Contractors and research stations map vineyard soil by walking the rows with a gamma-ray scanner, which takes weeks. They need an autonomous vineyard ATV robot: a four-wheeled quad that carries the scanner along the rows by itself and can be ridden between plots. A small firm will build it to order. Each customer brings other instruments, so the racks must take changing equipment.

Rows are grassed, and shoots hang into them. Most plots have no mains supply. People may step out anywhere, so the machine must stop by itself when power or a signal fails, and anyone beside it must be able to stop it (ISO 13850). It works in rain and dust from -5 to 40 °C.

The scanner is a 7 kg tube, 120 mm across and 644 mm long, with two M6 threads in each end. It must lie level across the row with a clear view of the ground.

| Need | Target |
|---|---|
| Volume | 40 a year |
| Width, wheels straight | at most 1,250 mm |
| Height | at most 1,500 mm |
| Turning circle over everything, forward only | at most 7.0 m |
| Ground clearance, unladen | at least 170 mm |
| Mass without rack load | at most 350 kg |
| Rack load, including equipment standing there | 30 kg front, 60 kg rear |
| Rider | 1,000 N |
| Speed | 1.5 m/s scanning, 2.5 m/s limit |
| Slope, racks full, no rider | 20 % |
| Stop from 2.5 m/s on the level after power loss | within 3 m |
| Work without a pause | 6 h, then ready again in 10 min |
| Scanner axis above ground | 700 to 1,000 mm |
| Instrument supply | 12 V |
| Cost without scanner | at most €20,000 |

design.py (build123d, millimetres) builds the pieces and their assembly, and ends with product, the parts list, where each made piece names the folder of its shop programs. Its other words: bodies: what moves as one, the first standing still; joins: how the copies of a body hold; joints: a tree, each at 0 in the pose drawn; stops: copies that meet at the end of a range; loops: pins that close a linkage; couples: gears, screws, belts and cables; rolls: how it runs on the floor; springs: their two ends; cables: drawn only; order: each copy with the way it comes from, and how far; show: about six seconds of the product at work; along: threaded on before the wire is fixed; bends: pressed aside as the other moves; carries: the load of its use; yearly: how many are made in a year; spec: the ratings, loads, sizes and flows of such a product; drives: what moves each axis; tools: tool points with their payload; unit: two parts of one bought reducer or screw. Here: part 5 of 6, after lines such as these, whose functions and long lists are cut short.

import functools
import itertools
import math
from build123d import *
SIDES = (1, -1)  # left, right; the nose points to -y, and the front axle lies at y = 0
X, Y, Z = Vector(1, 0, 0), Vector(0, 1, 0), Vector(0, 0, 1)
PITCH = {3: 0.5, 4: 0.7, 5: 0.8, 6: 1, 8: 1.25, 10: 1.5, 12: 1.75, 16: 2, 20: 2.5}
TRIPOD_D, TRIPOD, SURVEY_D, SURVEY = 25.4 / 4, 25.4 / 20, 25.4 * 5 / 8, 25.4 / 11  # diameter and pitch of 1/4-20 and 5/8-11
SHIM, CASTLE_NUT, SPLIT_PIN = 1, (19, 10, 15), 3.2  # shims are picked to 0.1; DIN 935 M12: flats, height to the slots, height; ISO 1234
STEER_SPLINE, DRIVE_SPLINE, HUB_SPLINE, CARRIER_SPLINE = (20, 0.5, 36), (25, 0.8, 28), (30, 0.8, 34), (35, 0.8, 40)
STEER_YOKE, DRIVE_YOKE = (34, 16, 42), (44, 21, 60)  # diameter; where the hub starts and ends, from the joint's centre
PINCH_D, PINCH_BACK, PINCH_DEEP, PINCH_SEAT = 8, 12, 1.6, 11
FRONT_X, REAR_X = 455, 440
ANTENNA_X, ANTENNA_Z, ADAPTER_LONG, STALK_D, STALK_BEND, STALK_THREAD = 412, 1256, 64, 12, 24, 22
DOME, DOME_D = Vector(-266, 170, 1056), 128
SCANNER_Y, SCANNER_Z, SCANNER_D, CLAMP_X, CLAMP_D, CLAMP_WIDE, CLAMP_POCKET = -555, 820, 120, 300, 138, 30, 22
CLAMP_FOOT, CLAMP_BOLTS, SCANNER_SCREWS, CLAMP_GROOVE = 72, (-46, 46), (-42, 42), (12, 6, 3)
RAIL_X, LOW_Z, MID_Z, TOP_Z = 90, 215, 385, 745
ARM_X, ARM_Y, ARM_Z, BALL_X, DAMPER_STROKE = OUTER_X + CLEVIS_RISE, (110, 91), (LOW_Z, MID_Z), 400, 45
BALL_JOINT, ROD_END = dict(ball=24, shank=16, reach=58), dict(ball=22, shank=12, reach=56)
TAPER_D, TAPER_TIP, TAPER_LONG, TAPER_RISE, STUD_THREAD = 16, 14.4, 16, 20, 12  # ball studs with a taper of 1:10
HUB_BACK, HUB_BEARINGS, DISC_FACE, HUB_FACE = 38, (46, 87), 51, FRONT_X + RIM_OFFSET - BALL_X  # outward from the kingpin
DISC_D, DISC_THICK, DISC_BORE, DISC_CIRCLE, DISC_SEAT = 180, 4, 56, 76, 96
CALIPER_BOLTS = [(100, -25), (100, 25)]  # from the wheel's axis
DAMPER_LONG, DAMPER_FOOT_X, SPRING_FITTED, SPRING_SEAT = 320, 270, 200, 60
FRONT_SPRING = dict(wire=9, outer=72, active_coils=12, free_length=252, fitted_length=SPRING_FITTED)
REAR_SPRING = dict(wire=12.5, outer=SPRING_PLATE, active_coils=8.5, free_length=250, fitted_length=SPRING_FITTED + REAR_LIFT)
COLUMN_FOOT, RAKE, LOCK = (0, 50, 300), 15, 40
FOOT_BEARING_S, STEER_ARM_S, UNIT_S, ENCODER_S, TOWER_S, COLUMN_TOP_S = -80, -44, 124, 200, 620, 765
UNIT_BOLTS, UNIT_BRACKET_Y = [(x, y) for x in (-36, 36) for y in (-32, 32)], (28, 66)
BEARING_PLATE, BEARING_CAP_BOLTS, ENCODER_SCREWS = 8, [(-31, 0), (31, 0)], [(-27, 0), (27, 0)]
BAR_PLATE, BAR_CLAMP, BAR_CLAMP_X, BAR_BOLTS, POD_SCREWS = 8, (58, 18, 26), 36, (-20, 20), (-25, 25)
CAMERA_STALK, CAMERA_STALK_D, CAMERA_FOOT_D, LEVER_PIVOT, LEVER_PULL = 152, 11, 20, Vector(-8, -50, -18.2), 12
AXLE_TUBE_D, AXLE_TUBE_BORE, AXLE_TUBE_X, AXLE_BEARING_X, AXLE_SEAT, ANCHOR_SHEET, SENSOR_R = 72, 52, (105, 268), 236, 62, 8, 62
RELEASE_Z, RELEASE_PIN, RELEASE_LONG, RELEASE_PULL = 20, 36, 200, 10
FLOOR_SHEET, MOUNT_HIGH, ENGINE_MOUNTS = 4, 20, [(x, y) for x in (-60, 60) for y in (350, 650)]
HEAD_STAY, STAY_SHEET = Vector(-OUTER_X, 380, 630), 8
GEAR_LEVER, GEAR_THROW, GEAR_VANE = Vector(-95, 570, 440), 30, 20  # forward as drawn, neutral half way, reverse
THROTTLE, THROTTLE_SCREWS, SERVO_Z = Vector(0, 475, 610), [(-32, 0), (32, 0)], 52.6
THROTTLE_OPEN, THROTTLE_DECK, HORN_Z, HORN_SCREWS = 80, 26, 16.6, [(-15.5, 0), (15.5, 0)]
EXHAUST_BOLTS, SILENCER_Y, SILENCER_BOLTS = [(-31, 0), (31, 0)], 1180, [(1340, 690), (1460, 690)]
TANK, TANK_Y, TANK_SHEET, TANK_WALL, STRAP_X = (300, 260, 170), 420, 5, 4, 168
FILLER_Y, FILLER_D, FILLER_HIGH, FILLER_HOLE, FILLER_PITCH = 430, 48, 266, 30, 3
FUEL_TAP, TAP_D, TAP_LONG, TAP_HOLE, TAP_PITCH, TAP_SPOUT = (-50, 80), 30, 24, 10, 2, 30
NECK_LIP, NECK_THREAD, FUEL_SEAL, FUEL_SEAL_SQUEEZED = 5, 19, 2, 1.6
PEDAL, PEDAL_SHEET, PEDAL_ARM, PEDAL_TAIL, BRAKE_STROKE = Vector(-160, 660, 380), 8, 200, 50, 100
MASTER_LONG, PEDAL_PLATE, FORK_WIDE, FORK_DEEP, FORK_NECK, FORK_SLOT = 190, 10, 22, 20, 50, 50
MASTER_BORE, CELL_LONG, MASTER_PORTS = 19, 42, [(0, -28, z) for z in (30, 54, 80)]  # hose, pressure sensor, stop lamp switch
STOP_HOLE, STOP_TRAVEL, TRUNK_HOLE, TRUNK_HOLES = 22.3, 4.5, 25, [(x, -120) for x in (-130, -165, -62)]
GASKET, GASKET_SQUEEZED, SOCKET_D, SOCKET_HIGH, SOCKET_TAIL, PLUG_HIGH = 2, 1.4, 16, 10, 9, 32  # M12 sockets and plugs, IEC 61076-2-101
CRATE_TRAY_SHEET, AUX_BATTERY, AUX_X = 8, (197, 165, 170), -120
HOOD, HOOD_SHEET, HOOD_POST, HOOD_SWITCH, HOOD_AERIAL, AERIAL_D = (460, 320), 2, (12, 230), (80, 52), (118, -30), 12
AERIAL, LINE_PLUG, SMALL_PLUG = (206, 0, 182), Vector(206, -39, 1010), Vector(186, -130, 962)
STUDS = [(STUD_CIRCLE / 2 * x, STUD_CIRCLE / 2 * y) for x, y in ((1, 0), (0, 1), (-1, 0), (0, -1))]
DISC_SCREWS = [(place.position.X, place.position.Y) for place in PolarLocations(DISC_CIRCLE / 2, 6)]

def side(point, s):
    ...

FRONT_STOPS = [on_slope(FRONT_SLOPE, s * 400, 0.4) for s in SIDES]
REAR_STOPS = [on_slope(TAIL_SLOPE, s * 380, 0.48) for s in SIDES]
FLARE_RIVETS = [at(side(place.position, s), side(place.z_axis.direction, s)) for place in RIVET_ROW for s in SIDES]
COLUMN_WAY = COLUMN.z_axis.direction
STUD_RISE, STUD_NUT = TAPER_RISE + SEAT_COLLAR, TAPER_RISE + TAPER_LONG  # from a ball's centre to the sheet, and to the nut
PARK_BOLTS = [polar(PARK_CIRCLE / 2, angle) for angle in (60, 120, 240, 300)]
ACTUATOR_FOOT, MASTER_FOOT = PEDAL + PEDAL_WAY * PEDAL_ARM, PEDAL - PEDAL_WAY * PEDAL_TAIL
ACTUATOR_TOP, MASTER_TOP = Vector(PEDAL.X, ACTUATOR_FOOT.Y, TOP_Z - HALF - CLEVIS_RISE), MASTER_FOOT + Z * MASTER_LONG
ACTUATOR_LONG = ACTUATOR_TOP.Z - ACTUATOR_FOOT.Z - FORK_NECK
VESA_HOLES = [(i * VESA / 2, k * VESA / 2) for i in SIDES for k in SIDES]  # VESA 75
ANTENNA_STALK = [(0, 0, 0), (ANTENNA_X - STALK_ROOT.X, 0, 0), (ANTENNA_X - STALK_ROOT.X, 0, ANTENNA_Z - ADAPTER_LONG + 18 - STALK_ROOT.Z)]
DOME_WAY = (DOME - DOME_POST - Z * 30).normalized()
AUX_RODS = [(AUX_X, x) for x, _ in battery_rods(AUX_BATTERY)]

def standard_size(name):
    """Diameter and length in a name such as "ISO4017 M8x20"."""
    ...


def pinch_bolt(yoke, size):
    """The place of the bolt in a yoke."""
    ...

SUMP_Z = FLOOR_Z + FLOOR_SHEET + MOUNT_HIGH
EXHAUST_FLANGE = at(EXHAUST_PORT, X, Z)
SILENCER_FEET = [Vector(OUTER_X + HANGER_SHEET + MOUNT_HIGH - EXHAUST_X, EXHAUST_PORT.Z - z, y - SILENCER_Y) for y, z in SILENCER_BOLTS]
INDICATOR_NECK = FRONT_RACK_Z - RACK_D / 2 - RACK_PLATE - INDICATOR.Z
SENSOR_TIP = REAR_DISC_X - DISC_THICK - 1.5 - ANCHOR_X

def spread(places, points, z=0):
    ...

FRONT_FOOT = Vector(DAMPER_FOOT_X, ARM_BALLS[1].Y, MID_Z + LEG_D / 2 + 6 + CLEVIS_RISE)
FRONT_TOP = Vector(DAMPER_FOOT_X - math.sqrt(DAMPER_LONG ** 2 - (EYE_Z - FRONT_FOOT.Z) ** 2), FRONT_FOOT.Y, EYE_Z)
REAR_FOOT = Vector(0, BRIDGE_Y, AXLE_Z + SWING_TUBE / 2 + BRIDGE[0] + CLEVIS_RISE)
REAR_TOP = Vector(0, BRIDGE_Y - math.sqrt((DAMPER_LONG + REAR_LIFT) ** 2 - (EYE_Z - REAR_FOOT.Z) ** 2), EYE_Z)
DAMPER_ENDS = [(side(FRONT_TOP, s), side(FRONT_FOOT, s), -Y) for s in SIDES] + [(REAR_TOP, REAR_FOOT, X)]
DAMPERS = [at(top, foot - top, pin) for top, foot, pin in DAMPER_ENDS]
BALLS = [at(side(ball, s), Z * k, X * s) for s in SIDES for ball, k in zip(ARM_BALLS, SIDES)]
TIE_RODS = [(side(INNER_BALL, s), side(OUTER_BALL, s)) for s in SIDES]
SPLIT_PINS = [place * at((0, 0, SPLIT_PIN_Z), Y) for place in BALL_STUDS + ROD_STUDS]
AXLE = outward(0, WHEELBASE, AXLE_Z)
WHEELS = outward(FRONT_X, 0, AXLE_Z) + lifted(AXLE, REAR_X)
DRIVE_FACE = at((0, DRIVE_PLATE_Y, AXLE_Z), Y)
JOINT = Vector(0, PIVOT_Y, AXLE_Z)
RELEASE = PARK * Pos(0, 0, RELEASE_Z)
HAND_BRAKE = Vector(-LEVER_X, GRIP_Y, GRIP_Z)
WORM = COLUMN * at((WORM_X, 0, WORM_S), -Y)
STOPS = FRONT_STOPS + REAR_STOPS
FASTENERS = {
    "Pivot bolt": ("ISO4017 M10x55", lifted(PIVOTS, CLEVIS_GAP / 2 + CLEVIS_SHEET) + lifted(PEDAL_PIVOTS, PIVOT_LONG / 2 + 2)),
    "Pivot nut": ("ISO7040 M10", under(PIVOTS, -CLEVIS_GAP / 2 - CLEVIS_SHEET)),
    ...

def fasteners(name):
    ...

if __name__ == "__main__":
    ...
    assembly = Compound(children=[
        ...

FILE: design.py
        *fasteners("Bracket bolt"),  # Bracket bolt
        *fasteners("Bracket nut"),  # Bracket nut
        *fasteners("Pinch bolt"),  # Pinch bolt
        *fasteners("Encoder screw"),  # Encoder screw
        *fasteners("Bar screw"),  # Bar screw
        *fasteners("Stalk bolt"),  # Stalk bolt
        *fasteners("Mount bolt"),  # Mount bolt
        *fasteners("Stay bolt"),  # Stay bolt
        *fasteners("Exhaust screw"),  # Exhaust screw
        *fasteners("Shield screw"),  # Shield screw
        *fasteners("Silencer bolt"),  # Silencer bolt
        *fasteners("Radiator bolt"),  # Radiator bolt
        *fasteners("Radiator nut"),  # Radiator nut
        *fasteners("Airbox bolt"),  # Airbox bolt
        *fasteners("Airbox nut"),  # Airbox nut
        *fasteners("Skid screw"),  # Skid screw
        *fasteners("Skid nut"),  # Skid nut
        *fasteners("Servo screw"),  # Servo screw
        *fasteners("Horn screw"),  # Horn screw
        *fasteners("Throttle screw"),  # Throttle screw
        *fasteners("Strap screw"),  # Strap screw
        *fasteners("Starter rod"),  # Starter rod
        *fasteners("Battery rod"),  # Battery rod
        *fasteners("Battery nut"),  # Battery nut
        *fasteners("Case screw"),  # Case screw
        *fasteners("Board screw"),  # Board screw
        *fasteners("Lid screw"),  # Lid screw
        *fasteners("Panel screw"),  # Panel screw
        *fasteners("Saddle screw"),  # Saddle screw
        *fasteners("Peg screw"),  # Peg screw
        *fasteners("Peg nut"),  # Peg nut
        *fasteners("Runner bolt"),  # Runner bolt
        *fasteners("Runner nut"),  # Runner nut
        *fasteners("Front rack bolt"),  # Front rack bolt
        *fasteners("Rear rack bolt"),  # Rear rack bolt
        *fasteners("Rack nut"),  # Rack nut
        *fasteners("Indicator nut"),  # Indicator nut
        *fasteners("Post screw"),  # Post screw
        *fasteners("Dock screw"),  # Dock screw
        *fasteners("Tablet screw"),  # Tablet screw
        *fasteners("Stalk nut"),  # Stalk nut
        *fasteners("Carrier bolt"),  # Carrier bolt
        *fasteners("Carrier nut"),  # Carrier nut
        *fasteners("Clamp bolt"),  # Clamp bolt
        *fasteners("Scanner screw"),  # Scanner screw
        *fasteners("Crate screw"),  # Crate screw
        *fasteners("Crate nut"),  # Crate nut
        *fasteners("Hood screw"),  # Hood screw
    ])

# Parts list

STEEL, STRONG, SHAFTING, STAINLESS = "mild steel S235", "structural steel S355", "alloy steel 42CrMo4", "stainless steel 304"
BILLET, ALLOY_SHEET = "aluminium 6061-T6", "aluminium 5052-H32"
PAINT, PLASTIC, RUBBER, ZINC, BRIGHT = "black paint", "black plastic", "black rubber", "zinc steel", "bright steel"

MADE = {  # by material and finish: each piece with its count
    (STEEL, PAINT): {
        "Footrest": 2, "Floor plate": 1, "Nose plate": 1, "Pivot boss": 2, "Bonnet post": 2, "Deck post": 6, "Cowl post": 2, "Cover post": 2,
        "Crush sleeve": 16, "Small sleeve": 12, "Bearer sleeve": 4, "Battery tray": 1, "Battery stop": 2, "Head stay": 1, "Tank plate": 1, "Front tray": 1,
        "Box plate": 1, "Silencer hanger": 1, "Pivot eye": 9, "Arm block": 4, "Damper seat": 2, "Bearing plate": 1, "Steering arm": 1, "Stop lug": 1,
        "Steering bracket": 1, "Steering tower": 1, "Tower collar": 1, "Bar plate": 1, "Swing eye": 2, "Axle tube": 2,
        "Drive plate": 1, "Anchor plate": 2, "Pedal plate": 1, "Pedal boss": 2, "Pedal": 1, "Pedal pad": 1, "Foot peg": 2,
        "Front runner": 2, "Side hoop": 2, "Side slat": 2, "Cross bar": 3, "Middle slat": 2, "Runner foot": 2, "Rack foot": 2, "Indicator tab": 6,
        "Post plate": 2, "Rear hoop": 2, "Rear runner": 4, "Crate slat": 2, "Tablet dock": 1,
    },
    (STRONG, PAINT): {
        "Lower rail": 2, "Upper rail": 2, "Mid rail": 2, "Front post": 2, "Middle post": 2, "Rear post": 2, "Cross member": 7, "Rear stay": 2,
        "Bumper bar": 1, "Footrest bar": 4, "Outrigger": 3, "Clevis": 15, "Front bow": 1, "Rear bow": 2, "Rack bearer": 2,
        "Arm leg": 4, "Upper leg": 4, "Left knuckle": 1, "Right knuckle": 1, "Knuckle rib": 4, "Taper seat": 8, "Spindle": 2,
        "Steering stub": 1, "Steering column": 1, "Handlebar": 1, "Swing beam": 2, "Swing bridge": 1, "Antenna stalk": 1, "Dome stalk": 1,
    },
    (SHAFTING, "blackened steel"): {"Rear axle": 1, "Propeller shaft": 1, "Camera stalk": 1},  # from bar that is sold hardened and tempered
    (STAINLESS, "stainless steel"): {"Bearing spacer": 2, "Exhaust pipe": 1, "Exhaust flange": 1, "Shield post": 2, "Heat shield": 1},
    ("stainless steel 420", "stainless steel"): {"Pivot sleeve": 16, "Swing sleeve": 2, "Brake disc": 3, "Encoder ring": 1},  # sleeves from tempered bar
    ("spring steel", PAINT): {"Front spring": 2, "Rear spring": 1},
    ("aluminium 7075-T6", "black anodised"): {"Front hub": 2, "Rear hub": 2, "Disc carrier": 2},
    (BILLET, "black anodised"): {
        "Axle spacer": 2, "Bearing cap": 1, "Tie rod": 2, "Bar clamp": 4, "Brake fork": 1, "Rack spacer": 6, "Tablet post": 1, "Tablet stem": 1, "Antenna adapter": 1,
        "Hood post": 4,
    },
    (BILLET, "#2a72d4 paint"): {"Scanner clamp": 2},
    (ALLOY_SHEET, PAINT): {"Skid plate": 1, "Scanner carrier": 1, "Carrier stay": 2, "Saddle pan": 1, "Ground plate": 1},
    (ALLOY_SHEET, "aluminium"): {"Scanner foot": 2, "Crate tray": 1, "Rain hood": 1, "Tank strap": 1, "Starter strap": 1, "Battery strap": 1},
    ("HDPE", PLASTIC): {"Front wing": 1, "Rear wing": 1, "Tank cover": 1, "Column cowl": 1, "Front mask": 1, "Footwell": 2, "Fuel tank": 1},
    ("HDPE", "#1f62c4 plastic"): {"Crate": 1},
    ("PA12", PLASTIC): {"Pod": 1, "Servo bracket": 1, "Node case": 3, "Node lid": 3},
    ("foam", RUBBER): {"Saddle": 1, "Node gasket": 3},
    ("FR4", "green plastic"): {"Node board": 3},
}

BOUGHT = {  # each unit with its parts: count, material, finish, grams
    "tubeless ATV tyre 24 x 8-12": {"Front tyre": (2, "rubber", RUBBER, 6500)},
    "tubeless ATV tyre 24 x 10-12": {"Rear tyre": (2, "rubber", RUBBER, 8000)},
    "steel ATV rim 12 x 5.5, 4 x 110": {"Front rim": (2, "steel", PAINT, 3400)},
    "steel ATV rim 12 x 7.5, 4 x 110": {"Rear rim": (2, "steel", PAINT, 3900)},
    "flanged plain bush 14 x 16 x 12, flange 22, plastic": {"Pivot bush": (18, "PA6", PLASTIC, 1.1)},
    "flanged plain bush 20 x 23 x 16.5, flange 30, plastic": {"Swing bush": (4, "PA6", PLASTIC, 3)},
    "flanged plain bush 25 x 28 x 21.5, flange 35, plastic": {"Column bush": (1, "PA6", PLASTIC, 4.5)},
    "sealed suspension ball joint, M16 shank, 16 mm taper stud 1:10": {"Ball housing": (4, "steel", PAINT, 150), "Ball stud": (4, "steel", ZINC, 100)},
    "sealed tie rod end, M12 shank, 16 mm taper stud 1:10": {"Rod end": (2, "steel", PAINT, 120), "Rod end stud": (2, "steel", ZINC, 88)},
    "sealed tie rod end, M12 left-hand shank, 16 mm taper stud 1:10": {"Inner rod end": (2, "steel", PAINT, 120), "Inner stud": (2, "steel", ZINC, 88)},
    "sealed ball bearing 6005-2RS, 25 x 47 x 12": {"Hub inner ring": (4, "steel", BRIGHT, 28), "Hub outer ring": (4, "steel", BRIGHT, 52)},
    "sealed ball bearing 6004-2RS, 20 x 42 x 12": {"Column inner ring": (1, "steel", BRIGHT, 24), "Column outer ring": (1, "steel", BRIGHT, 45)},
    "sealed ball bearing 6007-2RS, 35 x 62 x 14": {"Axle inner ring": (2, "steel", BRIGHT, 58), "Axle outer ring": (2, "steel", BRIGHT, 100)},
    "rotary shaft seal 50 x 62 x 7, type A, nbr": {"Shaft seal": (2, "rubber NBR", RUBBER, 16)},
    "rotary shaft seal 40 x 56 x 8, type A, nbr": {"Inner seal": (2, "rubber NBR", RUBBER, 17)},
    "rotary shaft seal 32 x 47 x 7, type A, nbr": {"Hub seal": (2, "rubber NBR", RUBBER, 12)},
    "rotary shaft seal 26 x 34 x 4, nbr": {"Column seal": (1, "rubber NBR", RUBBER, 3)},
    "rubber hub cap for a 47 mm bore": {"Hub cap": (2, "rubber NBR", RUBBER, 20)},
    "bore circlip DIN 472 62 x 2, groove 65 x 2.15": {"Circlip": (1, "spring steel", "blackened steel", 11)},
    "support washer DIN 988 50 x 62 x 2": {"Support ring": (1, "steel", BRIGHT, 16)},
    "pack of shim washers 8 x 14, picked to fit": {"Bracket shim": (4, "stainless steel", BRIGHT, 0.8)},
    "pack of shim washers 10 x 22, picked to fit": {"Drive shim": (4, "stainless steel", BRIGHT, 2.4)},
    "split pin ISO 1234 3.2 x 22": {"Split pin": (8, "steel", ZINC, 1.6)},
    "hydraulic brake caliper for a 180 x 4 disc": {"Caliper": (3, "aluminium", PAINT, 600)},
    "oil damper 320 mm between eyes, 90 mm stroke, with spring seats and bump rubber": {
        "Damper body": (3, "steel", PAINT, 850), "Damper rod": (3, "steel", "chrome", 250), "Damper foot": (3, "aluminium", PAINT, 250), "Bump rubber": (3, "rubber", RUBBER, 32)},
    "12 V 300 W power steering motor with 18:1 worm gearbox that can be driven back, torque sensor, splined shaft, 50 N m": {
        "Steering unit": (1, "aluminium", PAINT, 3200), "Steering shaft": (1, "steel", BRIGHT, 700), "Steering rotor": (1, "steel", BRIGHT, 1100)},
    "absolute hollow shaft encoder 5 V with 20 mm clamp ring": {"Encoder case": (1, "PA6", PLASTIC, 20), "Encoder rotor": (1, "steel", BRIGHT, 25)},
    "sealed bevel gearbox 3.6:1, splined input, hollow output 40 mm, 900 N m": {
        "Final drive case": (1, "aluminium", PAINT, 2300), "Crown wheel": (1, "steel", BRIGHT, 2500), "Pinion": (1, "steel", BRIGHT, 500)},
    "sealed spring-applied brake 125 N m, 12 V 55 W, bore 25, 190 x 72.5, with latching hand release and 12 V 5 A switch that opens when its lever leaves rest": {
        "Parking brake": (1, "steel", ZINC, 7800), "Parking rotor": (1, "aluminium", PAINT, 700), "Release lever": (1, "steel", ZINC, 580)},
    "sealed universal joint 44 x 120, splines 25 x 0.8, 28 teeth, one yoke sliding": {
        "Slip yoke": (1, "steel", BRIGHT, 390), "Yoke": (1, "steel", BRIGHT, 380), "Joint cross": (1, "steel", BRIGHT, 100)},
    "sealed coupling sleeve 40 x 76 with crowned splines 25 x 0.8, 28 teeth, 2 degrees, and retaining clip": {"Pinion coupling": (1, "steel", BRIGHT, 480)},
    "sealed steering universal joint 34 x 84, slit yokes with splines 20 x 0.5, 36 teeth": {
        "Steering yoke": (4, "steel", BRIGHT, 150), "Steering cross": (2, "steel", BRIGHT, 46)},
    "electric linear actuator 12 V 10 A, 445 N, 50 mm/s, stroke 100, M10 rod end, with potentiometer and end switches": {
        "Actuator case": (1, "aluminium", "aluminium", 1100), "Actuator rod": (1, "stainless steel", "chrome", 350)},
    "brake master cylinder 19 mm with reservoir, three ports and return spring": {"Master cylinder": (1, "aluminium", "aluminium", 260), "Master rod": (1, "steel", ZINC, 130)},
    "brake pressure sensor 100 bar, 5 V, M10x1": {"Pressure sensor": (1, "stainless steel", BRIGHT, 50)},
    "hydraulic stop lamp switch 12 V, M10x1": {"Stop lamp switch": (1, "steel", ZINC, 40)},
    "handlebar brake master cylinder with lever, return spring and 22.2 mm clamp": {"Hand cylinder": (1, "aluminium", PAINT, 300), "Hand lever": (1, "aluminium", PAINT, 80)},
    "single-cylinder petrol motor 271 cc 16 kW, liquid cooled, with starter, generator and regulator, belt transmission, and gearbox with detent lever and gear switch": {
        "Engine": (1, "aluminium", "dark grey paint", 52000), "Engine shaft": (1, "steel", BRIGHT, 800), "Gear lever": (1, "steel", PAINT, 300)},
    "carburettor 32 mm with electric choke, return spring and manifold clamp": {"Throttle body": (1, "aluminium", "aluminium", 520), "Throttle spindle": (1, "brass", "brass", 90)},
    "waterproof servo 40 x 20, 5 V, metal gears, 2 N m": {"Servo case": (1, "PA6", PLASTIC, 58), "Servo horn": (1, "aluminium", "aluminium", 3)},
    "air filter box with 40 mm boot and clip": {"Airbox": (1, "PP", PLASTIC, 1000)},
    "radiator 300 x 240 with fan 12 V 40 W": {"Radiator": (1, "aluminium", PAINT, 2200)},
    "silencer 110 x 380 with a graphite slip joint for 32 mm pipe": {"Silencer": (1, "stainless steel", PAINT, 3200), "Slip sleeve": (1, "graphite", "dark grey paint", 18)},
    "silicone rubber buffer mount 30 x 20 M8, stud and tapped hole": {"Silencer mount": (2, "silicone rubber", RUBBER, 48)},
    "rubber buffer mount 40 x 20 M8, stud and tapped hole": {"Engine mount": (5, "rubber", RUBBER, 75)},
    "screw fuel cap M48x3 with gasket and roll-over vent valve": {"Fuel cap": (1, "PA6", PLASTIC, 55), "Cap seal": (1, "rubber NBR", RUBBER, 3)},
    "fuel tap with strainer, M30x2 union nut and gasket": {"Fuel tap": (1, "brass", "brass", 120), "Tap seal": (1, "rubber NBR", RUBBER, 2)},
    "self-adhesive foam pad 55 x 20 x 7": {"Tank pad": (4, "foam", RUBBER, 1.5)},
    "round headlamp 130 mm, 12 V 35 W": {
        "Headlamp": (2, "PA6", PLASTIC, 160), "Reflector": (2, "aluminium", "chrome", 90), "Lamp lens": (2, "glass", "clear", 80), "Lamp ring": (2, "PA6", PLASTIC, 25)},
    "indicator lamp 12 V 2 W, M8 stud": {"Indicator": (4, "PA6", PLASTIC, 60), "Indicator lens": (4, "PC", "#f08a1c plastic", 20)},
    "tail and stop lamp 12 V 4 W with reflector, M8 stud": {"Tail lamp": (1, "PA6", PLASTIC, 100), "Tail lens": (1, "PC", "red plastic", 35)},
    "horn 12 V 3 A, 105 dB, M8 stud": {"Horn": (1, "steel", PAINT, 200)},
    "emergency stop button 22 mm, 40 mm head, twist release, 2 NC, sealed": {
        "Stop button": (4, "PA6", PLASTIC, 30), "Stop head": (4, "PA6", "red plastic", 14), "Stop nut": (4, "PA6", PLASTIC, 3)},
    "rubber grip 22.2 x 120": {"Grip": (2, "rubber", RUBBER, 50)},
    "handlebar switch unit 12 V with thumb lever sensor and 22.2 mm clamp": {"Bar switch": (2, "PA6", PLASTIC, 160)},
    "outdoor stereo camera, 40 mm base, USB, 5 V 2 W": {"Camera": (1, "aluminium", PAINT, 450)},
    "rugged 10 inch tablet computer 12 V 25 W, VESA 75": {"Tablet": (1, "PC", PLASTIC, 1600), "Tablet screen": (1, "glass", "dark grey plastic", 75)},
    "star knob 44, M8x18 stud with dog point": {"Star knob": (1, "PA6", PLASTIC, 30)},
    "RTK satellite antenna 5 V, 5/8-11 socket": {"Antenna": (1, "ASA", "white plastic", 300)},
    "radar sensor in a dome, 12 V 4 W, CAN": {"Dome sensor": (1, "ASA", "dark grey plastic", 380)},
    "gamma-ray soil scanner 120 x 644, 12 V 3 W": {"Scanner": (1, "carbon fibre", "#1b1d20 plastic", 7000)},
    "sealed in-line plug, 4 poles": {"Line plug": (1, "PA6", "white plastic", 25)},
    "sealed in-line plug, 4 poles, small": {"Small plug": (1, "PA6", "white plastic", 7)},
    "Hall speed sensor M12x1, 5 V": {"Speed sensor": (1, "brass", "chrome", 45)},
    "sealed lead battery 12 V 12 Ah": {"Starter battery": (1, "ABS", PLASTIC, 4200)},
    "sealed lead battery 12 V 40 Ah": {"Second battery": (1, "ABS", PLASTIC, 12800)},
    "battery terminal fuse 12 V 100 A with pole clamp and insulating cover": {"Pole fuse": (2, "PA6", "red plastic", 70)},
    "battery pole clamp with insulating cover": {"Pole cap": (2, "PA6", PLASTIC, 35)},
    "circular connector M12 A, 5 pins, panel, rear mount, 60 V, 4 A, IP67, with 100 mm tails and JST XH plug": {
        "Node socket": (12, "brass", "chrome", 20), "Socket nut": (12, "brass", "chrome", 2.8)},
    "circular connector M12 B, 5 pins, panel, rear mount, 60 V, 4 A, IP67, with 100 mm tails and six-way JST XH plug": {
        "Driver socket": (3, "brass", "chrome", 20), "Driver socket nut": (3, "brass", "chrome", 2.8)},
    "moulded cable plug M12 A, 5 pins, straight, 60 V, 4 A, IP67": {"Node plug": (12, "PA6", PLASTIC, 12)},
    "moulded cable plug M12 B, 5 pins, straight, 60 V, 4 A, IP67": {"Driver plug": (3, "PA6", PLASTIC, 12)},
    "sealed computer 12 V 30 W, IP67, with RTK receiver, inertial unit and CAN": {"Computer": (1, "aluminium", PAINT, 1000)},
    "sealed radio stop receiver 12 V 2 W, IP67": {"Radio stop": (1, "ABS", PLASTIC, 250)},
    "whip aerial with sealed swivel foot M12x1": {"Aerial": (1, "steel", PAINT, 90), "Aerial nut": (1, "brass", "chrome", 3)},
    "sealed safety relay 12 V 2 W, IP67, two channels, with watchdog input and contactor monitoring": {"Safety relay": (1, "PA6", "yellow plastic", 220)},
    "sealed contactor 12 V 100 A with mirror contact": {"Contactor": (2, "PA6", PLASTIC, 350)},
    "sealed fuse box 12 V 100 A, IP67, with split-charge relay": {"Fuse box": (1, "PA6", PLASTIC, 280)},
    "sealed fuse box 12 V 70 A, IP67, seven fuses and two relays with 3.3 V inputs": {"Drive fuse box": (1, "PA6", PLASTIC, 320)},
    "sealed fuse box 12 V 100 A, IP67, seven fuses, starter relay and flasher": {"Vehicle fuse box": (1, "PA6", PLASTIC, 480)},
    "sealed battery switch 12 V 100 A, IP67, 22 mm": {"Main switch": (1, "PA6", "red plastic", 110), "Switch nut": (1, "PA6", PLASTIC, 1)},
    "sealed H-bridge motor driver 12 V 40 A": {"Motor driver": (2, "aluminium", PAINT, 300)},
    "parallel key DIN6885 A 12 x 8 x 100, steel C45": {"Drive key": (1, "steel C45", BRIGHT, 73)},
    "large washer ISO7093 M12, 37 x 3, zinc steel": {"Swing washer": (2, "steel", ZINC, 22)},
    "large washer ISO7093 M6, 18 x 1.6, black zinc steel": {"Panel washer": (15, "steel", "blackened steel", 2.8)},
    "rubber plug for 20 x 1.5 tube": {"Tube plug": (2, "rubber EPDM", RUBBER, 5)},
    "rubber sleeve grommet 25 x 15": {"Grommet": (3, "rubber EPDM", RUBBER, 3)},
    "snap rivet for a 6 mm hole, head 16": {"Flare rivet": (10, "PA6", "grey plastic", 0.7)},
    "clevis pin 10 x 44 with clip groove": {"Top pin": (1, "stainless steel", BRIGHT, 40)},
    "clevis pin 10 x 27 with clip groove": {"Fork pin": (2, "stainless steel", BRIGHT, 30)},
    "DIN6799 8": {"Pin clip": (3, "spring steel", ZINC, 1)},
}


def thread(d, starts, way, length, male=False, pitch=None, **more):
    return [{"male": male, "d": d, "pitch": pitch or PITCH[d], "from": Vector(p), "to": Vector(p) + way * length, **more} for p in starts]


def level(points, z):
    return [(x, y, z) for x, y in points]


ORIGIN = [(0, 0, 0)]
THREADS = {
    "Ball housing": thread(16, [X * -BALL_JOINT["reach"]], X, 38, True),
    **dict.fromkeys(("Ball stud", "Rod end stud", "Inner stud"), thread(STUD_THREAD, [Z * (STUD_NUT - 1)], Z, 18, True)),
    **dict.fromkeys(("Ball nut", "Rod end nut"), thread(STUD_THREAD, ORIGIN, Z, CASTLE_NUT[1])),
    "Rod end": thread(12, [X * -ROD_END["reach"]], X, 38, True),
    "Inner rod end": thread(12, [X * -ROD_END["reach"]], X, 38, True, hand="left"),  # so that turning a tie rod sets the toe
    "Inner lock nut": thread(12, ORIGIN, Z, 6, hand="left"),
    "Disc screw": thread(8, [Z * -DISC_THICK], -Z, 16, True),
    "Steering yoke": thread(PINCH_D, [pinch_bolt(STEER_YOKE, STEER_SPLINE).position - Y * (PINCH_SEAT + 1)], -Y, 14),
    "Yoke": thread(PINCH_D, [pinch_bolt(DRIVE_YOKE, DRIVE_SPLINE).position - Y * (PINCH_SEAT + 1)], -Y, 14),
    "Master cylinder": thread(10, MASTER_PORTS[1:], Y, 11, False, 1),
    **dict.fromkeys(("Pressure sensor", "Stop lamp switch"), thread(10, ORIGIN, -Z, 9, True, 1)),
    "Fuel tank": thread(FILLER_D, [(0, FILLER_Y - TANK_Y, FILLER_HIGH - NECK_LIP)], -Z, NECK_THREAD, True, FILLER_PITCH)
    + thread(TAP_D, [(*FUEL_TAP, NECK_LIP - TAP_LONG)], Z, NECK_THREAD - 2, True, TAP_PITCH),
    "Fuel cap": thread(FILLER_D, ORIGIN, -Z, NECK_THREAD, False, FILLER_PITCH),
    "Fuel tap": thread(TAP_D, ORIGIN, -Z, NECK_THREAD, False, TAP_PITCH),
    "Actuator rod": thread(10, [Z * ACTUATOR_LONG], Z, 15, True),
    "Brake fork": thread(10, [Z * -FORK_NECK], Z, 20),
    "Caliper": thread(8, CALIPER_BOLTS, Z, 18),
    "Parking brake": thread(8, PARK_BOLTS, Z, 16),
    "Steering unit": thread(8, level(UNIT_BOLTS, UNIT_S), Z, 14) + thread(4, level(ENCODER_SCREWS, ENCODER_S), -Z, 10),
    "Engine": thread(8, level(ENGINE_MOUNTS, SUMP_Z), Z, 22) + thread(8, [p.position for p in spread([EXHAUST_FLANGE], EXHAUST_BOLTS)], -X, 18)
    + thread(8, [HEAD_STAY + X * MOUNT_HIGH], X, 22),
    **dict.fromkeys(("Engine mount", "Silencer mount"), thread(8, ORIGIN, Z, 10) + thread(8, [Z * MOUNT_HIGH], Z, 18, True)),
    "Throttle body": thread(5, level(THROTTLE_SCREWS, THROTTLE_DECK), -Z, 12),
    "Throttle spindle": thread(3, level(HORN_SCREWS, SERVO_Z - HORN_Z), -Z, 8),
    "Silencer": thread(8, SILENCER_FEET, X, 22),
    "Front hub": thread(10, level(STUDS, HUB_FACE), -Z, 18) + thread(8, level(DISC_SCREWS, DISC_FACE), Z, 19),
    "Rear hub": thread(10, level(STUDS, REAR_X), -Z, 18),
    "Anchor plate": thread(12, [(SENSOR_R, 0)], Z, ANCHOR_SHEET, False, 1),
    "Crate tray": thread(6, AUX_RODS, Z, CRATE_TRAY_SHEET),
    "Hood post": thread(6, ORIGIN, Z, 16) + thread(6, [Z * HOOD_POST[1]], -Z, 16),
    **dict.fromkeys(("Indicator", "Tail lamp"), thread(8, [Z * INDICATOR_NECK], Z, 15, True)),
    "Horn": thread(8, ORIGIN, Z, 15, True),
    "Stop button": thread(22, ORIGIN, -Z, 14, True, 1.5),
    **dict.fromkeys(("Node socket", "Driver socket"), thread(SOCKET_D, ORIGIN, Z, SOCKET_HIGH, True, 1.5) + thread(12, [Z * SOCKET_HIGH], -Z, 9, False, 1)),
    **dict.fromkeys(("Socket nut", "Driver socket nut"), thread(SOCKET_D, ORIGIN, Z, 3, False, 1.5)),
    **dict.fromkeys(("Node plug", "Driver plug"), thread(12, ORIGIN, -Z, 8.5, True, 1)),
    "Main switch": thread(22, ORIGIN, Z, 12, True, 1.5),
    "Switch nut": thread(22, ORIGIN, Z, 3, False, 1.5),
    "Aerial": thread(AERIAL_D, ORIGIN, -Z, 10, True, 1),
    "Aerial nut": thread(AERIAL_D, ORIGIN, Z, 3, False, 1),
    "Stop nut": thread(22, ORIGIN, Z, 6, False, 1.5),
    "Camera": thread(TRIPOD_D, ORIGIN, COLUMN_WAY, 11, False, TRIPOD),
    "Camera stalk": thread(10, ORIGIN, Z, 22) + thread(TRIPOD_D, [Z * CAMERA_STALK], Z, 8, True, TRIPOD),
    "Bar plate": thread(6, [(0, POD_SCREWS[1])], Z, BAR_PLATE),
    "Tablet": thread(4, VESA_HOLES, Z, 10),
    "Star knob": thread(8, ORIGIN, Z, 18, True),
    "Antenna": thread(SURVEY_D, ORIGIN, Z, 20, False, SURVEY),
    "Antenna adapter": thread(STALK_D, ORIGIN, Z, 24) + thread(SURVEY_D, [Z * ADAPTER_LONG], Z, 15, True, SURVEY),
    "Antenna stalk": thread(STALK_D, ANTENNA_STALK[-1:], -Z, STALK_THREAD, True),
    "Dome sensor": thread(STALK_D, [DOME_WAY * -DOME_D / 2], DOME_WAY, 20),
    "Scanner": [t for s in SIDES for t in thread(6, [(x, 0, s * (CLAMP_X + CLAMP_POCKET)) for x in SCANNER_SCREWS], Z * -s, 16)],
    "Speed sensor": thread(12, [Z * -32], Z, SENSOR_TIP + 32, True, 1),
}

PIECES, COUNT = {}, {}
for (material, finish), counts in MADE.items():
    for name, COUNT[name] in counts.items():
        PIECES[name] = {"folder": name.lower().replace(" ", "_"), "material": material, "finish": finish}
for unit, parts in BOUGHT.items():
    for name, (COUNT[name], material, finish, grams) in parts.items():
        PIECES[name] = {"bought": unit, "material": material, "finish": finish, "grams": grams}
for name, (standard, places) in FASTENERS.items():
    PIECES[name], COUNT[name] = {"bought": standard, "finish": "blackened steel"}, len(places)
for name, threads in THREADS.items():
    PIECES[name]["threads"] = threads
PIECES["Circlip"]["flexible"] = True


def pick(text):
    """The copies in a list such as "Engine, Clevis 1..8 13"; a name without numbers stands for all its copies."""
    found = []
    for item in text.split(","):
        name = " ".join(word for word in item.split() if not word[0].isdigit())
        spans = [word.split("..") for word in item.split() if word[0].isdigit()] or [(1, COUNT[name])]
        found += [f"{name}-{k}" for span in spans for k in range(int(span[0]), int(span[-1]) + 1)]
    return found


def share(text, k, of=2):
    """The k-th of several equal shares of each piece in a list."""
    lists = [[copy.rpartition("-") for copy in pick(item)] for item in text.split(",")]
    return ", ".join(f"{name} {number}" for found in lists for name, _, number in found[k * len(found) // of:(k + 1) * len(found) // of])


def joined(kind, parts, hosts):
    """Each part to one host, the hosts taken in turn."""
    return [[part, host, kind] for part, host in zip(pick(parts), itertools.cycle(pick(hosts)))]


def across(parts, hosts):
    """Each part welded to every host."""
    return [[part, host, "weld"] for part in pick(parts) for host in pick(hosts)]


# Welds are MIG, and TIG on the exhaust and the aluminium carrier; sleeves that end flush are dressed flat.
# Screws and studs in tapped metal are set with threadlocker, which is listed as no join
JOINS = [
    *joined("weld", "Front post, Middle post, Rear post, Footrest bar", "Lower rail"),
    *joined("weld", "Front post, Middle post, Rear post, Rear stay, Bonnet post, Deck post, Outrigger 1 2, Silencer hanger, Outrigger 3", "Upper rail"),
    *joined("weld", "Head stay, Battery stop", "Upper rail 2, Battery tray 1 1"),
    *joined("weld", "Mid rail, Mid rail", "Front post, Middle post"),
    *joined("weld", "Rear stay, Pivot boss", "Rear post"),
    *across("Cross member 1..3, Bumper bar, Floor plate, Bearing plate", "Lower rail"),
    *across("Cross member 4..7, Nose plate, Front bow, Rear bow, Tank plate, Front tray, Steering tower", "Upper rail"),
    *across("Battery tray", "Rear post"),
    *across("Cowl post, Cover post", "Steering tower"),
    *across("Shield post", "Exhaust pipe"),
    *across("Rear post 2, Pedal boss", "Pedal plate"),
    *joined("weld", "Footrest bar", "Footrest"),
    *joined("weld", "Clevis 1 3 5 7 2 4 6 8", "Lower rail 1, Mid rail 1, Lower rail 2, Mid rail 2"),
    *joined("weld", "Clevis 9 11 15 10 12 13 14", "Outrigger, Damper seat, Cross member 6, Swing bridge"),
    *joined("weld", "Tower collar, Steering arm, Stop lug, Bar plate", "Steering tower, Steering stub 1 1, Steering column"),
    *joined("weld", "Arm leg, Upper leg, Pedal, Pedal pad", "Pivot eye 1 2 5 6 3 4 7 8 9, Pedal"),
    *joined("weld", "Arm leg, Upper leg, Upper leg", "Arm block 1 1 3 3 2 2 4 4, Damper seat 1 1 2 2"),
    *joined("weld", "Spindle, Knuckle rib 1 3 2 4, Taper seat 1 3 2 4 6 8", "Left knuckle, Right knuckle"),
    *across("Taper seat 5 7", "Steering arm"),
    *joined("weld", "Swing eye, Axle tube", "Swing beam"),
    *across("Swing bridge, Drive plate", "Swing beam"),
    *joined("weld", "Anchor plate, Exhaust flange, Antenna stalk, Carrier stay", "Axle tube, Exhaust pipe, Tablet dock, Scanner carrier 1 1"),
    *joined("weld", "Side hoop, Runner foot, Post plate", "Front runner"),
    *joined("weld", "Side slat, Rack foot, Indicator tab 1 2", "Side hoop"),
    *joined("weld", "Indicator tab 3..6, Box plate", "Rear hoop 1 2 1, Cross member 7, Upper rail 2"),
    *joined("weld", "Rack foot, Post plate", "Side slat"),
    *across("Cross bar", "Front runner"),
    *across("Middle slat", "Cross bar 2 3"),
    *joined("weld", "Rear runner, Rear hoop 1", "Rear hoop 2 2 1 1 2"),
    *across("Rack bearer, Crate slat", "Rear runner"),
    *joined("weld", "Crush sleeve", "Mid rail 1 2 1 2, Lower rail 1 2 1 2, Bumper bar 1 1, Front bow 1 1, Rear bow 1 1 2 2"),
    *joined("weld", "Small sleeve, Bearer sleeve", "Front post 1 1 2 2, Cross member 1 1 2 2 3 3 5 5, Rack bearer 1 1 2 2"),
    *joined("press", "Pivot bush 1 3 5 7 9 11 13 15 17 2 4 6 8 10 12 14 16 18", "Pivot eye"),
    *joined("press", "Swing bush, Column bush, Tube plug", "Swing eye 1 1 2 2, Tower collar, Front runner"),
    *joined("press", "Hub outer ring, Column inner ring", "Front hub 1 1 2 2, Steering stub"),
    *joined("press", "Shaft seal, Inner seal", "Axle tube"),
    *joined("press", "Hub seal, Hub cap, Column seal", "Front hub 1 2 1 2, Bearing cap"),
    *joined("clamp", "Steering yoke, Yoke", "Steering stub, Steering shaft 1 1, Steering column, Propeller shaft"),
    *joined("glue", "Tank pad", "Upper rail"),
    *joined("snap", "Flare rivet", "Rear wing"),
    *joined("press", "Front tyre, Rear tyre", "Front rim, Rear rim"),  # air pressure and the bead wire hold a tyre
    # These units come with their own slit collars and clips, which aren't drawn
    *joined("clamp", "Bar switch, Hand cylinder", "Handlebar"),
    *joined("clamp", "Encoder rotor, Throttle body, Airbox, Pinion coupling", "Steering shaft, Engine, Throttle body, Pinion"),
    *joined("clamp", "Pole fuse, Pole cap", "Starter battery, Second battery"),
    *joined("glue", "Grip, Saddle", "Handlebar 1 1, Saddle pan"),
]

# Motion


def joint(name, kind, on, moves, point, axis, span=None, **more):
    return {"name": name, "type": kind, "on": on, "moves": moves, "at": point, "axis": axis, **({"range": span} if span else {}), **more}


def swing(pivot, top, foot):
    """An arm's angles from full droop to full bump, as its damper's stroke allows."""
    a, b = (top - pivot).length, (foot - pivot).length
    lengths = (top - foot).length, DAMPER_LONG + DAMPER_STROKE, DAMPER_LONG - DAMPER_STROKE
    rest, long, short = (math.degrees(math.acos((a * a + b * b - c * c) / (2 * a * b))) for c in lengths)
    return [rest - long, rest - short]


BODIES = {
    "frame": [],
    "column": pick("""Steering stub, Steering arm, Stop lug, Column inner ring, Steering shaft, Encoder rotor, Steering column, Bar plate,
        Steering yoke, Steering cross, Pinch bolt 1..4, Taper seat 5 7, Inner stud, Rod end nut 1 3, Split pin 5 7,
        Bar clamp, Bar screw, Handlebar, Grip, Bar switch, Hand cylinder, Pod, Panel washer 15, Panel screw 15, Stalk bolt, Camera stalk, Camera"""),
    "steering rotor": pick("Steering rotor"),
    "hand lever": pick("Hand lever"),
    "swingarm": pick("""Swing beam, Swing bridge, Swing eye, Swing bush, Axle tube, Drive plate, Anchor plate, Caliper 3, Caliper bolt 5 6, Speed sensor,
        Sensor nut, Axle outer ring, Shaft seal, Inner seal, Support ring, Circlip, Final drive case, Drive shim, Drive bolt,
        Parking brake, Parking screw, Clevis 14, Pivot sleeve 14, Pivot bolt 14, Pivot nut 14"""),
    "rear axle": pick("""Rear axle, Axle inner ring, Drive key, Disc carrier, Brake disc 3, Encoder ring, Disc screw 13..24, Axle spacer, Rear hub,
        Crown wheel, Axle washer, Axle nut, Wheel stud 9..16, Wheel nut 9..16, Rear rim, Rear tyre"""),
    "propeller shaft": pick("Pinion, Parking rotor, Pinion coupling, Propeller shaft, Yoke, Pinch bolt 5"),
    "joint cross": pick("Joint cross"),
    "slip yoke": pick("Slip yoke"),
    "engine shaft": pick("Engine shaft"),
    "gear lever": pick("Gear lever"),
    "hand release": pick("Release lever"),
    "throttle": pick("Throttle spindle, Servo horn, Horn screw"),
    "pedal": pick("Pedal, Pedal pad, Pivot eye 9, Pivot bush 17 18"),
    "actuator": pick("Actuator case"),
    "actuator rod": pick("Actuator rod, Brake fork"),
    "pedal pin": pick("Fork pin 1, Pin clip 2"),
    "master cylinder": pick("Master cylinder, Pressure sensor, Stop lamp switch"),
    "master rod": pick("Master rod, Fork pin 2, Pin clip 3"),
    "line plug": pick("Line plug"),
    "small plug": pick("Small plug"),
}
JOINTS = [
    joint("steering", "hinge", "frame", "column", COLUMN_FOOT, COLUMN_WAY, [-LOCK, LOCK]),
    joint("steering rotor", "hinge", "frame", "steering rotor", WORM.position, WORM.z_axis.direction),
    joint("hand lever", "hinge", "column", "hand lever", HAND_BRAKE + LEVER_PIVOT, -Z, [0, LEVER_PULL], holds_by="hand"),  # a spring in the cylinder returns it
    joint("swingarm", "hinge", "frame", "swingarm", JOINT, X, swing(JOINT, REAR_TOP, REAR_FOOT), holds_by=pick("Rear spring, Damper foot 3")),
    joint("rear axle", "hinge", "swingarm", "rear axle", AXLE[0].position, X),
    joint("propeller shaft", "hinge", "swingarm", "propeller shaft", DRIVE_FACE.position, Y),
    joint("engine shaft", "hinge", "frame", "engine shaft", JOINT, Y),
    joint("plunge", "slide", "engine shaft", "slip yoke", JOINT, Y),
    joint("joint cross", "hinge", "slip yoke", "joint cross", JOINT, X),
    joint("gear lever", "hinge", "frame", "gear lever", GEAR_LEVER, -X, [0, GEAR_THROW], holds_by=pick("Gear lever, Engine")),
    joint("hand release", "hinge", "swingarm", "hand release", RELEASE.position, -X, [0, RELEASE_PULL], holds_by=pick("Release lever, Parking brake")),
    joint("throttle", "hinge", "frame", "throttle", THROTTLE, Z, [0, THROTTLE_OPEN]),
    joint("actuator", "hinge", "frame", "actuator", ACTUATOR_TOP, X),
    # The actuator's whole stroke, with no foot on the pedal; once bled, the pads end it sooner
    joint("brake", "slide", "actuator", "actuator rod", ACTUATOR_FOOT, -Z, [0, BRAKE_STROKE], after={"foot brake.slide": 0}),
    # A foot moves the pedal's pin down the fork's slot, and the master cylinder's spring returns it
    joint("foot brake", "turn-slide", "actuator rod", "pedal pin", ACTUATOR_FOOT, -Z, {"slide": [0, FORK_SLOT]}, about=X, after={"brake": 0},
          holds_by=pick("Master rod, Master cylinder")),
    joint("pedal", "hinge", "frame", "pedal", PEDAL, X),
    joint("master cylinder", "hinge", "frame", "master cylinder", MASTER_TOP, X),
    joint("master rod", "slide", "master cylinder", "master rod", MASTER_FOOT, Z),
    joint("line plug", "ball", "frame", "line plug", LINE_PLUG, Z, slack=True),  # the ties that hold the scanner's lead aren't drawn
    joint("small plug", "ball", "frame", "small plug", SMALL_PLUG, Y, slack=True),
]
LOOPS = [
    {"between": ["joint cross", "propeller shaft"], "at": JOINT + Z * 16, "axis": Z},
    {"between": ["pedal pin", "pedal"], "at": ACTUATOR_FOOT, "axis": X},
    {"between": ["master rod", "pedal"], "at": MASTER_FOOT, "axis": X},
]
STOPPED = {"brake": "Actuator rod, Actuator case", "gear lever": "Gear lever, Engine", "hand release": "Release lever, Parking brake"}
END_STOPS = [{"joint": j["name"], "at": end, "between": pick(STOPPED[j["name"]])} for j in JOINTS if j["name"] in STOPPED for end in j["range"]]
END_STOPS += [{"joint": "foot brake.slide", "at": end, "between": pick("Fork pin 1, Brake fork")} for end in (0, FORK_SLOT)]
FRONT_SWING = swing(Vector(ARM_X, FRONT_FOOT.Y, MID_Z), FRONT_TOP, FRONT_FOOT)
WISHBONE = "Pivot eye 1..8, Pivot bush 1..16, Arm block, Ball housing, Ball lock nut"
HANDS = list(enumerate(zip(("left", "right"), SIDES)))

for k, (hand, s) in HANDS:
    lower, upper, knuckle, wheel, rod = (f"{hand} {body}" for body in ("lower arm", "upper arm", "knuckle", "wheel", "tie rod"))
    BODIES[lower] = pick(share(WISHBONE, 2 * k, 4)) + pick(share("Arm leg", k))
    BODIES[upper] = pick(share(WISHBONE, 2 * k + 1, 4)) + pick(share("Upper leg, Damper seat, Clevis 10 12, Pivot sleeve 10 12, Pivot bolt 10 12, Pivot nut 10 12", k))
    BODIES[knuckle] = pick(knuckle.capitalize()) + pick(share("""Spindle, Ball stud, Ball nut, Hub inner ring, Bearing spacer, Spindle washer, Spindle nut,
        Caliper 1 2, Caliper bolt 1..4, Rod end stud, Rod end nut 2 4, Knuckle rib, Taper seat 1 2 6 3 4 8, Split pin 1 2 6 3 4 8""", k))
    BODIES[wheel] = pick(share("Front hub, Hub outer ring, Hub seal, Hub cap, Brake disc 1 2, Disc screw 1..12, Wheel stud 1..8, Wheel nut 1..8, Front rim, Front tyre", k))
    BODIES[rod] = pick(share("Tie rod, Rod end, Inner rod end, Rod lock nut, Inner lock nut", k))
    inner, outer = TIE_RODS[k]
    JOINTS += [
        joint(upper, "hinge", "frame", upper, (s * ARM_X, 0, MID_Z), Y * -s, FRONT_SWING, holds_by=pick(share("Front spring, Damper foot 1 2", k))),
        joint(lower, "hinge", "frame", lower, (s * ARM_X, 0, LOW_Z), Y * -s),
        joint(f"{hand} kingpin", "ball", upper, knuckle, BALLS[2 * k + 1].position, Z),
        joint(wheel, "hinge", knuckle, wheel, WHEELS[k].position, X),
        joint(rod, "ball", "column", rod, inner, (outer - inner).normalized()),
    ]
    LOOPS += [{"type": "ball", "between": [lower, knuckle], "at": BALLS[2 * k].position, "axis": Z}, {"type": "ball", "between": [rod, knuckle], "at": outer, "axis": Z}]

SPRINGS = []
for k, (name, arm) in enumerate((("left damper", "left upper arm"), ("right damper", "right upper arm"), ("rear damper", "swingarm"))):
    top, foot, pin = DAMPER_ENDS[k]
    rod, way = f"{name} rod", (foot - top).normalized()
    BODIES[name], BODIES[rod] = pick(share("Damper body", k, 3)), pick(share("Damper rod, Damper foot, Bump rubber", k, 3))
    JOINTS += [joint(name, "hinge", "frame", name, top, pin), joint(rod, "slide", name, rod, foot, way)]
    LOOPS += [{"between": [rod, arm], "at": foot, "axis": pin}]
    END_STOPS += [{"joint": arm, "at": end, "between": BODIES[rod][:1] + BODIES[name]} for j in JOINTS if j["name"] == arm for end in j["range"]]
    spring = pick("Front spring, Rear spring")[k]
    BODIES[name] = [*BODIES[name], spring]
    SPRINGS += [{"copy": spring, "from": [name, top + way * SPRING_SEAT], "to": [rod, top + way * (SPRING_SEAT + (FRONT_SPRING, REAR_SPRING)[k // 2]["fitted_length"])]}]

for k, place in enumerate(STOPS):
    name = f"stop button {k + 1}"
    BODIES[name] = pick(share("Stop head", k, 4))
    JOINTS += [joint(name, "slide", "frame", name, place.position, -place.z_axis.direction, [0, STOP_TRAVEL], holds_by=pick(share("Stop head, Stop button", k, 4)))]
    END_STOPS += [{"joint": name, "at": end, "between": JOINTS[-1]["holds_by"]} for end in (0, STOP_TRAVEL)]

# Order of assembly


def move(names, path):
    return {"put": names, "path": list(path)} if len(path) > 1 else {"put": names, "from": path[0].normalized(), "travel": path[0].length} if path else {"put": names}


def put(text, *path):
    """One step; the path leads from the place outward."""
    return [move(pick(text), path)]


def put_sides(text, *path):
    """Odd copies from the left along the path, even copies from the right."""
    return [move(pick(text)[k::2], [side(leg, s) for leg in path]) for k, s in enumerate(SIDES)]


def put_along(text, places, travel):
    """Each copy along the z of its place."""
    return [move([copy], [place.z_axis.direction * travel]) for copy, place in zip(pick(text), places)]


def fasten(text):
    """Fasteners go in along their own axes; those of a kind that point the same way share a step."""
    steps = {}
    for copy in pick(text):
        name, _, number = copy.rpartition("-")
        standard, places = FASTENERS[name]
        d, length = standard_size(standard)
        way = places[int(number) - 1].z_axis.direction * (length + 1 if length > d else 2 * d)
        steps.setdefault((name, *(round(v) for v in way)), move([], [way]))["put"].append(copy)
    return list(steps.values())


def split_pins(*numbers):
    return [move([f"Split pin-{n}"], [SPLIT_PINS[n - 1].z_axis.direction * 26]) for n in numbers]


def group(name, steps, *path):
    """Built aside, then put in as one."""
    return [{"group": name, "steps": sum(steps, [])}, move([f"@{name}"], path)]


def wishbone(k, s, *path):
    """Wishbones are counted left lower, left upper, right lower, right upper."""
    rear, front = 2 * k + 1, 2 * k + 2
    return group(f"wishbone {k + 1}", [
        put(f"Arm block {k + 1}"), put(share(("Arm leg", "Upper leg")[k % 2], k // 2), X * -s * 40), put(f"Pivot eye {rear} {front}", X * -s * 40),
        *([put(share("Damper seat", k // 2), Z * 30), put(share("Clevis 10 12", k // 2), Z * 30)] if k % 2 else []),
        put(f"Pivot bush {2 * rear} {2 * front - 1}", Y * 20), put(f"Pivot bush {2 * rear - 1} {2 * front}", Y * -20),
        group(f"ball joint {k + 1}", [put(share("Ball housing, Ball stud", k, 4)), put(f"Ball lock nut {k + 1}", X * -s * 40)], X * s * 40),
    ], *path)


def node_lid(k, travel):
    """The tails are plugged onto the board while the lid lies beside the case."""
    lid = [put(share("Node lid", k, 3)), put(share("Node socket, Driver socket", k, 3), Z * -20), put(share("Socket nut, Driver socket nut", k, 3), Z * 20)]
    return put(share("Node gasket", k, 3), Z * travel) + group(f"lid {k + 1}", lid, Z * travel) + fasten(share("Lid screw", k, 3)) + put(share("Node plug, Driver plug", k, 3), Z * travel)


def strut(k, spring, *path):
    """The damper's foot is screwed on after the spring; the strut is hung by its top eye."""
    down = DAMPERS[k].z_axis.direction
    return group(f"strut {k + 1}", [
        put(share("Damper body, Damper rod", k, 3)), put(share("Bump rubber", k, 3), down * 60), put(spring, down * 220), put(share("Damper foot", k, 3), down * 40),
        put(share("Pivot sleeve 9..14", k, 3), DAMPER_ENDS[k][2] * 60),
    ], *path) + fasten(share("Pivot bolt 9 11 13, Pivot nut 9 11 13", k, 3))


def front_corner(k, hand, s):
    out, (inner, outer) = X * s, TIE_RODS[k]
    way = (outer - inner).normalized()
    return [
        *group(f"{hand} corner", [
            put(f"{hand.capitalize()} knuckle"), put(share("Spindle", k), out * 30), put(share("Knuckle rib", k), out * -80),
            put(share("Taper seat 1 3", k), Z * -20), put(share("Taper seat 2 6 4 8", k), Z * 20),
            wishbone(2 * k, s, Z * -40), wishbone(2 * k + 1, s, Z * 40), fasten(share("Ball nut", k)), split_pins(2 * k + 1, 2 * k + 2),
            put(share("Pivot sleeve 1..8", k), Y * 40),
        ], out * 300),
        *fasten(share("Pivot bolt 1..8, Pivot nut 1..8", k)),
        *strut(k, share("Front spring", k), Vector(s * 30, 0, 0), Vector(s * 200, 0, 20)), *fasten(share("Pivot bolt 10 12, Pivot nut 10 12", k)),
        *group(f"{hand} tie rod", [
            put(share("Tie rod", k)),
            group(f"{hand} inner end", [put(share("Inner rod end, Inner stud", k)), put(share("Inner lock nut", k), way * 30)], way * -30),
            group(f"{hand} outer end", [put(share("Rod end, Rod end stud", k)), put(share("Rod lock nut", k), way * -30)], way * 30),
        ], Z * 38, out * 420),
        *fasten(share("Rod end nut 1 3", k)), *fasten(share("Rod end nut 2 4", k)), *split_pins(2 * k + 5, 2 * k + 6),
        *group(f"{hand} hub", [
            put(share("Front hub", k)), put(share("Hub inner ring 1 3, Hub outer ring 1 3", k), out * -30), put(share("Hub seal", k), out * -20),
            put(share("Bearing spacer", k), out * 60), put(share("Hub inner ring 2 4, Hub outer ring 2 4", k), out * 30), put(share("Brake disc 1 2", k), out * -20),
            fasten(share("Disc screw 1..12, Wheel stud 1..8", k)),
        ], out * 100),
        *fasten(share("Spindle washer, Spindle nut", k)), *put(share("Hub cap", k), out * 40),
        *put(share("Caliper 1 2", k), Y * -60), *fasten(share("Caliper bolt 1..4", k)),
    ]


def axle_end(k, hand, s):
    out = X * s
    bearing = put(share("Axle inner ring, Axle outer ring", k), out * 250)
    return [
        *put(share("Inner seal", k), out * 260), *(put("Support ring", out * 250) + bearing + put("Circlip", out * 240) if k else bearing), *put(share("Shaft seal", k), out * 240),
        *group(f"{hand} carrier", [put(share("Disc carrier", k)), put(("Encoder ring", "Brake disc 3")[k], out * -40), fasten(share("Disc screw 19..24 13..18", k))], out * 240),
        *put(share("Axle spacer", k), out * 200), *put(share("Rear hub", k), out * 120), *fasten(share("Wheel stud 9..16, Axle washer, Axle nut", k)),
    ]


ORDER = sum([
    # The frame is welded in a jig
    put("Lower rail"), put("Cross member 1..3, Bearing plate, Bumper bar", Z * 100), put("Floor plate", Z * 100),
    put("Front post, Middle post, Rear post", Z * 100), put_sides("Mid rail, Footrest bar, Pivot boss", X * 60), put("Footrest", Z * 60),
    put("Battery tray", Y * 60), put("Battery stop", Z * 60), put("Upper rail", Z * 60), put("Cross member 4..7", Z * 60), put("Head stay, Box plate", X * -40),
    put_sides("Rear stay, Outrigger 1 2, Silencer hanger, Outrigger 3", X * 60),
    put("Nose plate", Y * -30), put_sides("Clevis 1 5 2 6 3 7 4 8", X * 40), put("Clevis 9 11 13 15, Indicator tab 6", Z * -40), put("Pedal plate", X * -40), put("Pedal boss", X * -40),
    put("Front bow, Rear bow, Bonnet post, Deck post, Tank plate, Front tray, Steering tower", Z * 200), put("Tower collar", COLUMN_WAY * 40), put("Cowl post, Cover post", Z * 40),
    put_sides("Crush sleeve 1..8", X * 40), put("Crush sleeve 9..16, Small sleeve 11 12", Z * 40), put("Small sleeve 1..4", Y * -40), put("Small sleeve 5..10", Z * -40),
    # Steering
    put("Column bush", COLUMN_WAY * 40),
    group("steering stub", [
        put("Steering stub"), put("Steering arm", COLUMN_WAY * -60), put("Taper seat 5 7", Z * 20), put("Stop lug", COLUMN_WAY * -40),
        group("bearing cap", [put("Bearing cap"), put("Column seal", COLUMN_WAY * 10), put("Column inner ring, Column outer ring", COLUMN_WAY * -20)], COLUMN_WAY * -30),
    ], COLUMN_WAY * 200, X * 300),
    fasten("Cap screw 1"), fasten("Cap screw 2"),
    group("steering unit", [
        put("Steering unit, Steering shaft, Steering rotor"), put("Steering bracket", COLUMN_WAY * -60), fasten("Unit bolt"),
        put("Encoder case, Encoder rotor", COLUMN_WAY * 60), fasten("Encoder screw"),
        put("Steering yoke 1 2, Steering cross 1", COLUMN_WAY * -40), put("Steering yoke 3 4, Steering cross 2", COLUMN_WAY * 40), fasten("Pinch bolt 2 3"),
    ], COLUMN_WAY * 85, X * 300),
    put("Bracket shim", Z * -40), fasten("Bracket bolt, Bracket nut, Pinch bolt 1"),
    # Engine
    group("engine", [
        put("Engine, Engine shaft, Gear lever"), put("Engine mount 1..4", Z * -30), put("Engine mount 5", X * -30),
        group("throttle", [
            put("Throttle body, Throttle spindle"),
            group("servo", [put("Servo bracket"), put("Servo case, Servo horn", Z * -70), fasten("Servo screw")], Z * 40),
            fasten("Throttle screw, Horn screw"),
        ], Y * 40),
    ], Z * 30, X * 160, Z * 30, X * 500),
    fasten("Mount bolt, Stay bolt"), put("Airbox", Y * 14, Z * 260), fasten("Airbox bolt, Airbox nut"),
    # Swingarm
    strut(2, "Rear spring", Y * 70, Z * 500),
    group("swingarm", [
        put("Swing beam"), put_sides("Swing eye", X * 60), put("Swing bridge, Drive plate", Z * 150), put("Axle tube", Y * 60), put_sides("Anchor plate", X * 80), put("Clevis 14", Z * 40),
        put("Swing bush 1 4", X * 30), put("Swing bush 2 3", X * -30), put_sides("Swing sleeve", X * 60),
        put("Parking brake, Parking rotor, Release lever", Z * -320), fasten("Parking screw"),
        put("Final drive case, Crown wheel, Pinion", Y * 300),
        group("axle", [put("Rear axle"), put("Drive key", Z * 30)], X * 760),
        put("Speed sensor", X * 120), put("Sensor nut", X * -50, Y * 200),
        *[axle_end(k, hand, s) for k, (hand, s) in HANDS],
        put("Drive shim 1 3", Z * -80), put("Drive shim 2 4", Z * 80), fasten("Drive bolt"), put("Caliper 3", Y * 80), fasten("Caliper bolt 5 6"),
        put("Pinion coupling", Y * -90), put("Propeller shaft", Y * -60), put("Slip yoke, Yoke, Joint cross", Y * -60), fasten("Pinch bolt 5"),
    ], Y * 400),
    put_sides("Swing washer", X * 30), fasten("Swing bolt, Pivot bolt 14, Pivot nut 14"),
    # Front suspension
    *[front_corner(k, hand, s) for k, (hand, s) in HANDS],
    put("Skid plate", Z * -80), fasten("Skid screw"), put("Skid nut 1 2", Z * 50, Y * -500),
    put_sides("Skid nut 3 4", Z * 20, Y * -40, X * 700), put_sides("Skid nut 5 6", Z * 15, Y * 60, X * 700),
    # Brake
    group("pedal", [put("Pedal"), put("Pivot eye 9", X * 40), put("Pedal pad", Z * 30), put("Pivot bush 17", X * -20), put("Pivot bush 18", X * 20), put("Pivot sleeve 15", X * 40)], X * -200),
    group("master cylinder", [put("Master cylinder, Master rod"), put("Pressure sensor, Stop lamp switch", Y * 20), put("Pivot sleeve 16", X * -40)], Z * 40, X * -200),
    fasten("Pedal washer, Pivot bolt 15 16"), group("actuator", [put("Actuator case, Actuator rod"), put("Brake fork", Z * -30)], Y * -50, X * -200),
    put("Top pin, Fork pin", X * -60), put("Pin clip", Y * -20),
    # Cooling, exhaust, fuel and starter battery
    put("Radiator", Y * -56, X * 400), fasten("Radiator bolt, Radiator nut"),
    group("exhaust", [put("Exhaust pipe"), put("Exhaust flange", X * -20), put("Shield post", Z * 20)], X * 300),
    fasten("Exhaust screw"), put("Heat shield", Z * 50, X * 300), fasten("Shield screw"),
    group("silencer", [put("Silencer, Slip sleeve"), put("Silencer mount", X * -30)], Y * 300), fasten("Silencer bolt"),
    put("Tank pad", Z * 30), group("fuel tank", [put("Fuel tank"), put("Fuel tap, Tap seal", Z * -30)], Z * 300), put("Tank strap", Z * 270), fasten("Strap screw"),
    put("Starter battery", Z * 300), put("Starter strap", Z * 300), fasten("Starter rod, Battery nut 1 2 5 6"), put("Pole fuse 1, Pole cap 1", Z * 300),
    put("Vehicle fuse box", X * -200), fasten("Case screw 25 26"), put("Horn", Z * -40), fasten("Indicator nut 6"),
    # Nodes and drivers under the bonnet
    put("Node case 1 2, Motor driver", Z * 60), fasten("Case screw 1..8"), put("Node board 1 2", Z * 60), fasten("Board screw 1..8"), node_lid(0, 60), node_lid(1, 60),
    # Bodywork
    put_sides("Footwell", X * 400), put("Foot peg", Z * 400), fasten("Peg screw, Peg nut"),
    put("Tank cover, Column cowl", Z * 400), put("Panel washer 7..14", Z * 20), fasten("Panel screw 7..14"), put("Fuel cap, Cap seal", Z * 40),
    group("mask", [put("Front mask"), put("Headlamp, Reflector, Lamp lens", Y * -100), put("Lamp ring", Y * 120)], Y * -6, Z * 300),
    put("Panel washer 1..4", Y * -20), fasten("Panel screw 1..4"),
    group("front wing", [put("Front wing"), *[put(f"Stop button {k + 1}, Stop head {k + 1}", p.z_axis.direction * 60) for k, p in enumerate(FRONT_STOPS)],
                         put_along("Stop nut 1 2", FRONT_STOPS, -50)], Z * 400), put("Panel washer 5 6", Z * 20), fasten("Panel screw 5 6"),
    group("rear wing", [put("Rear wing"), *[put(f"Stop button {k + 3}, Stop head {k + 3}", p.z_axis.direction * 60) for k, p in enumerate(REAR_STOPS)],
                        put_along("Stop nut 3 4", REAR_STOPS, -50), put_along("Flare rivet", FLARE_RIVETS, 12)], Z * 400),
    group("saddle", [put("Saddle pan"), put("Saddle", Z * 30)], Z * 300), fasten("Saddle screw"),
    # Column and handlebar
    group("column", [put("Steering column"), put("Bar plate", COLUMN_WAY * 30), put("Camera stalk", COLUMN_WAY * 30), fasten("Stalk bolt")], COLUMN_WAY * 600),
    fasten("Pinch bolt 4"),
    put("Bar clamp 1 2", COLUMN_WAY * 30), put("Handlebar", COLUMN_WAY * 180), put("Bar clamp 3 4", COLUMN_WAY * 30), fasten("Bar screw"),
    put("Hand cylinder, Hand lever", X * -260), put_sides("Bar switch", X * 200), put_sides("Grip", X * 140),
    put("Pod", COLUMN_WAY * 240), put("Panel washer 15", COLUMN_WAY * 160), put("Panel screw 15", COLUMN_WAY * 160), put("Camera", COLUMN_WAY * 30),
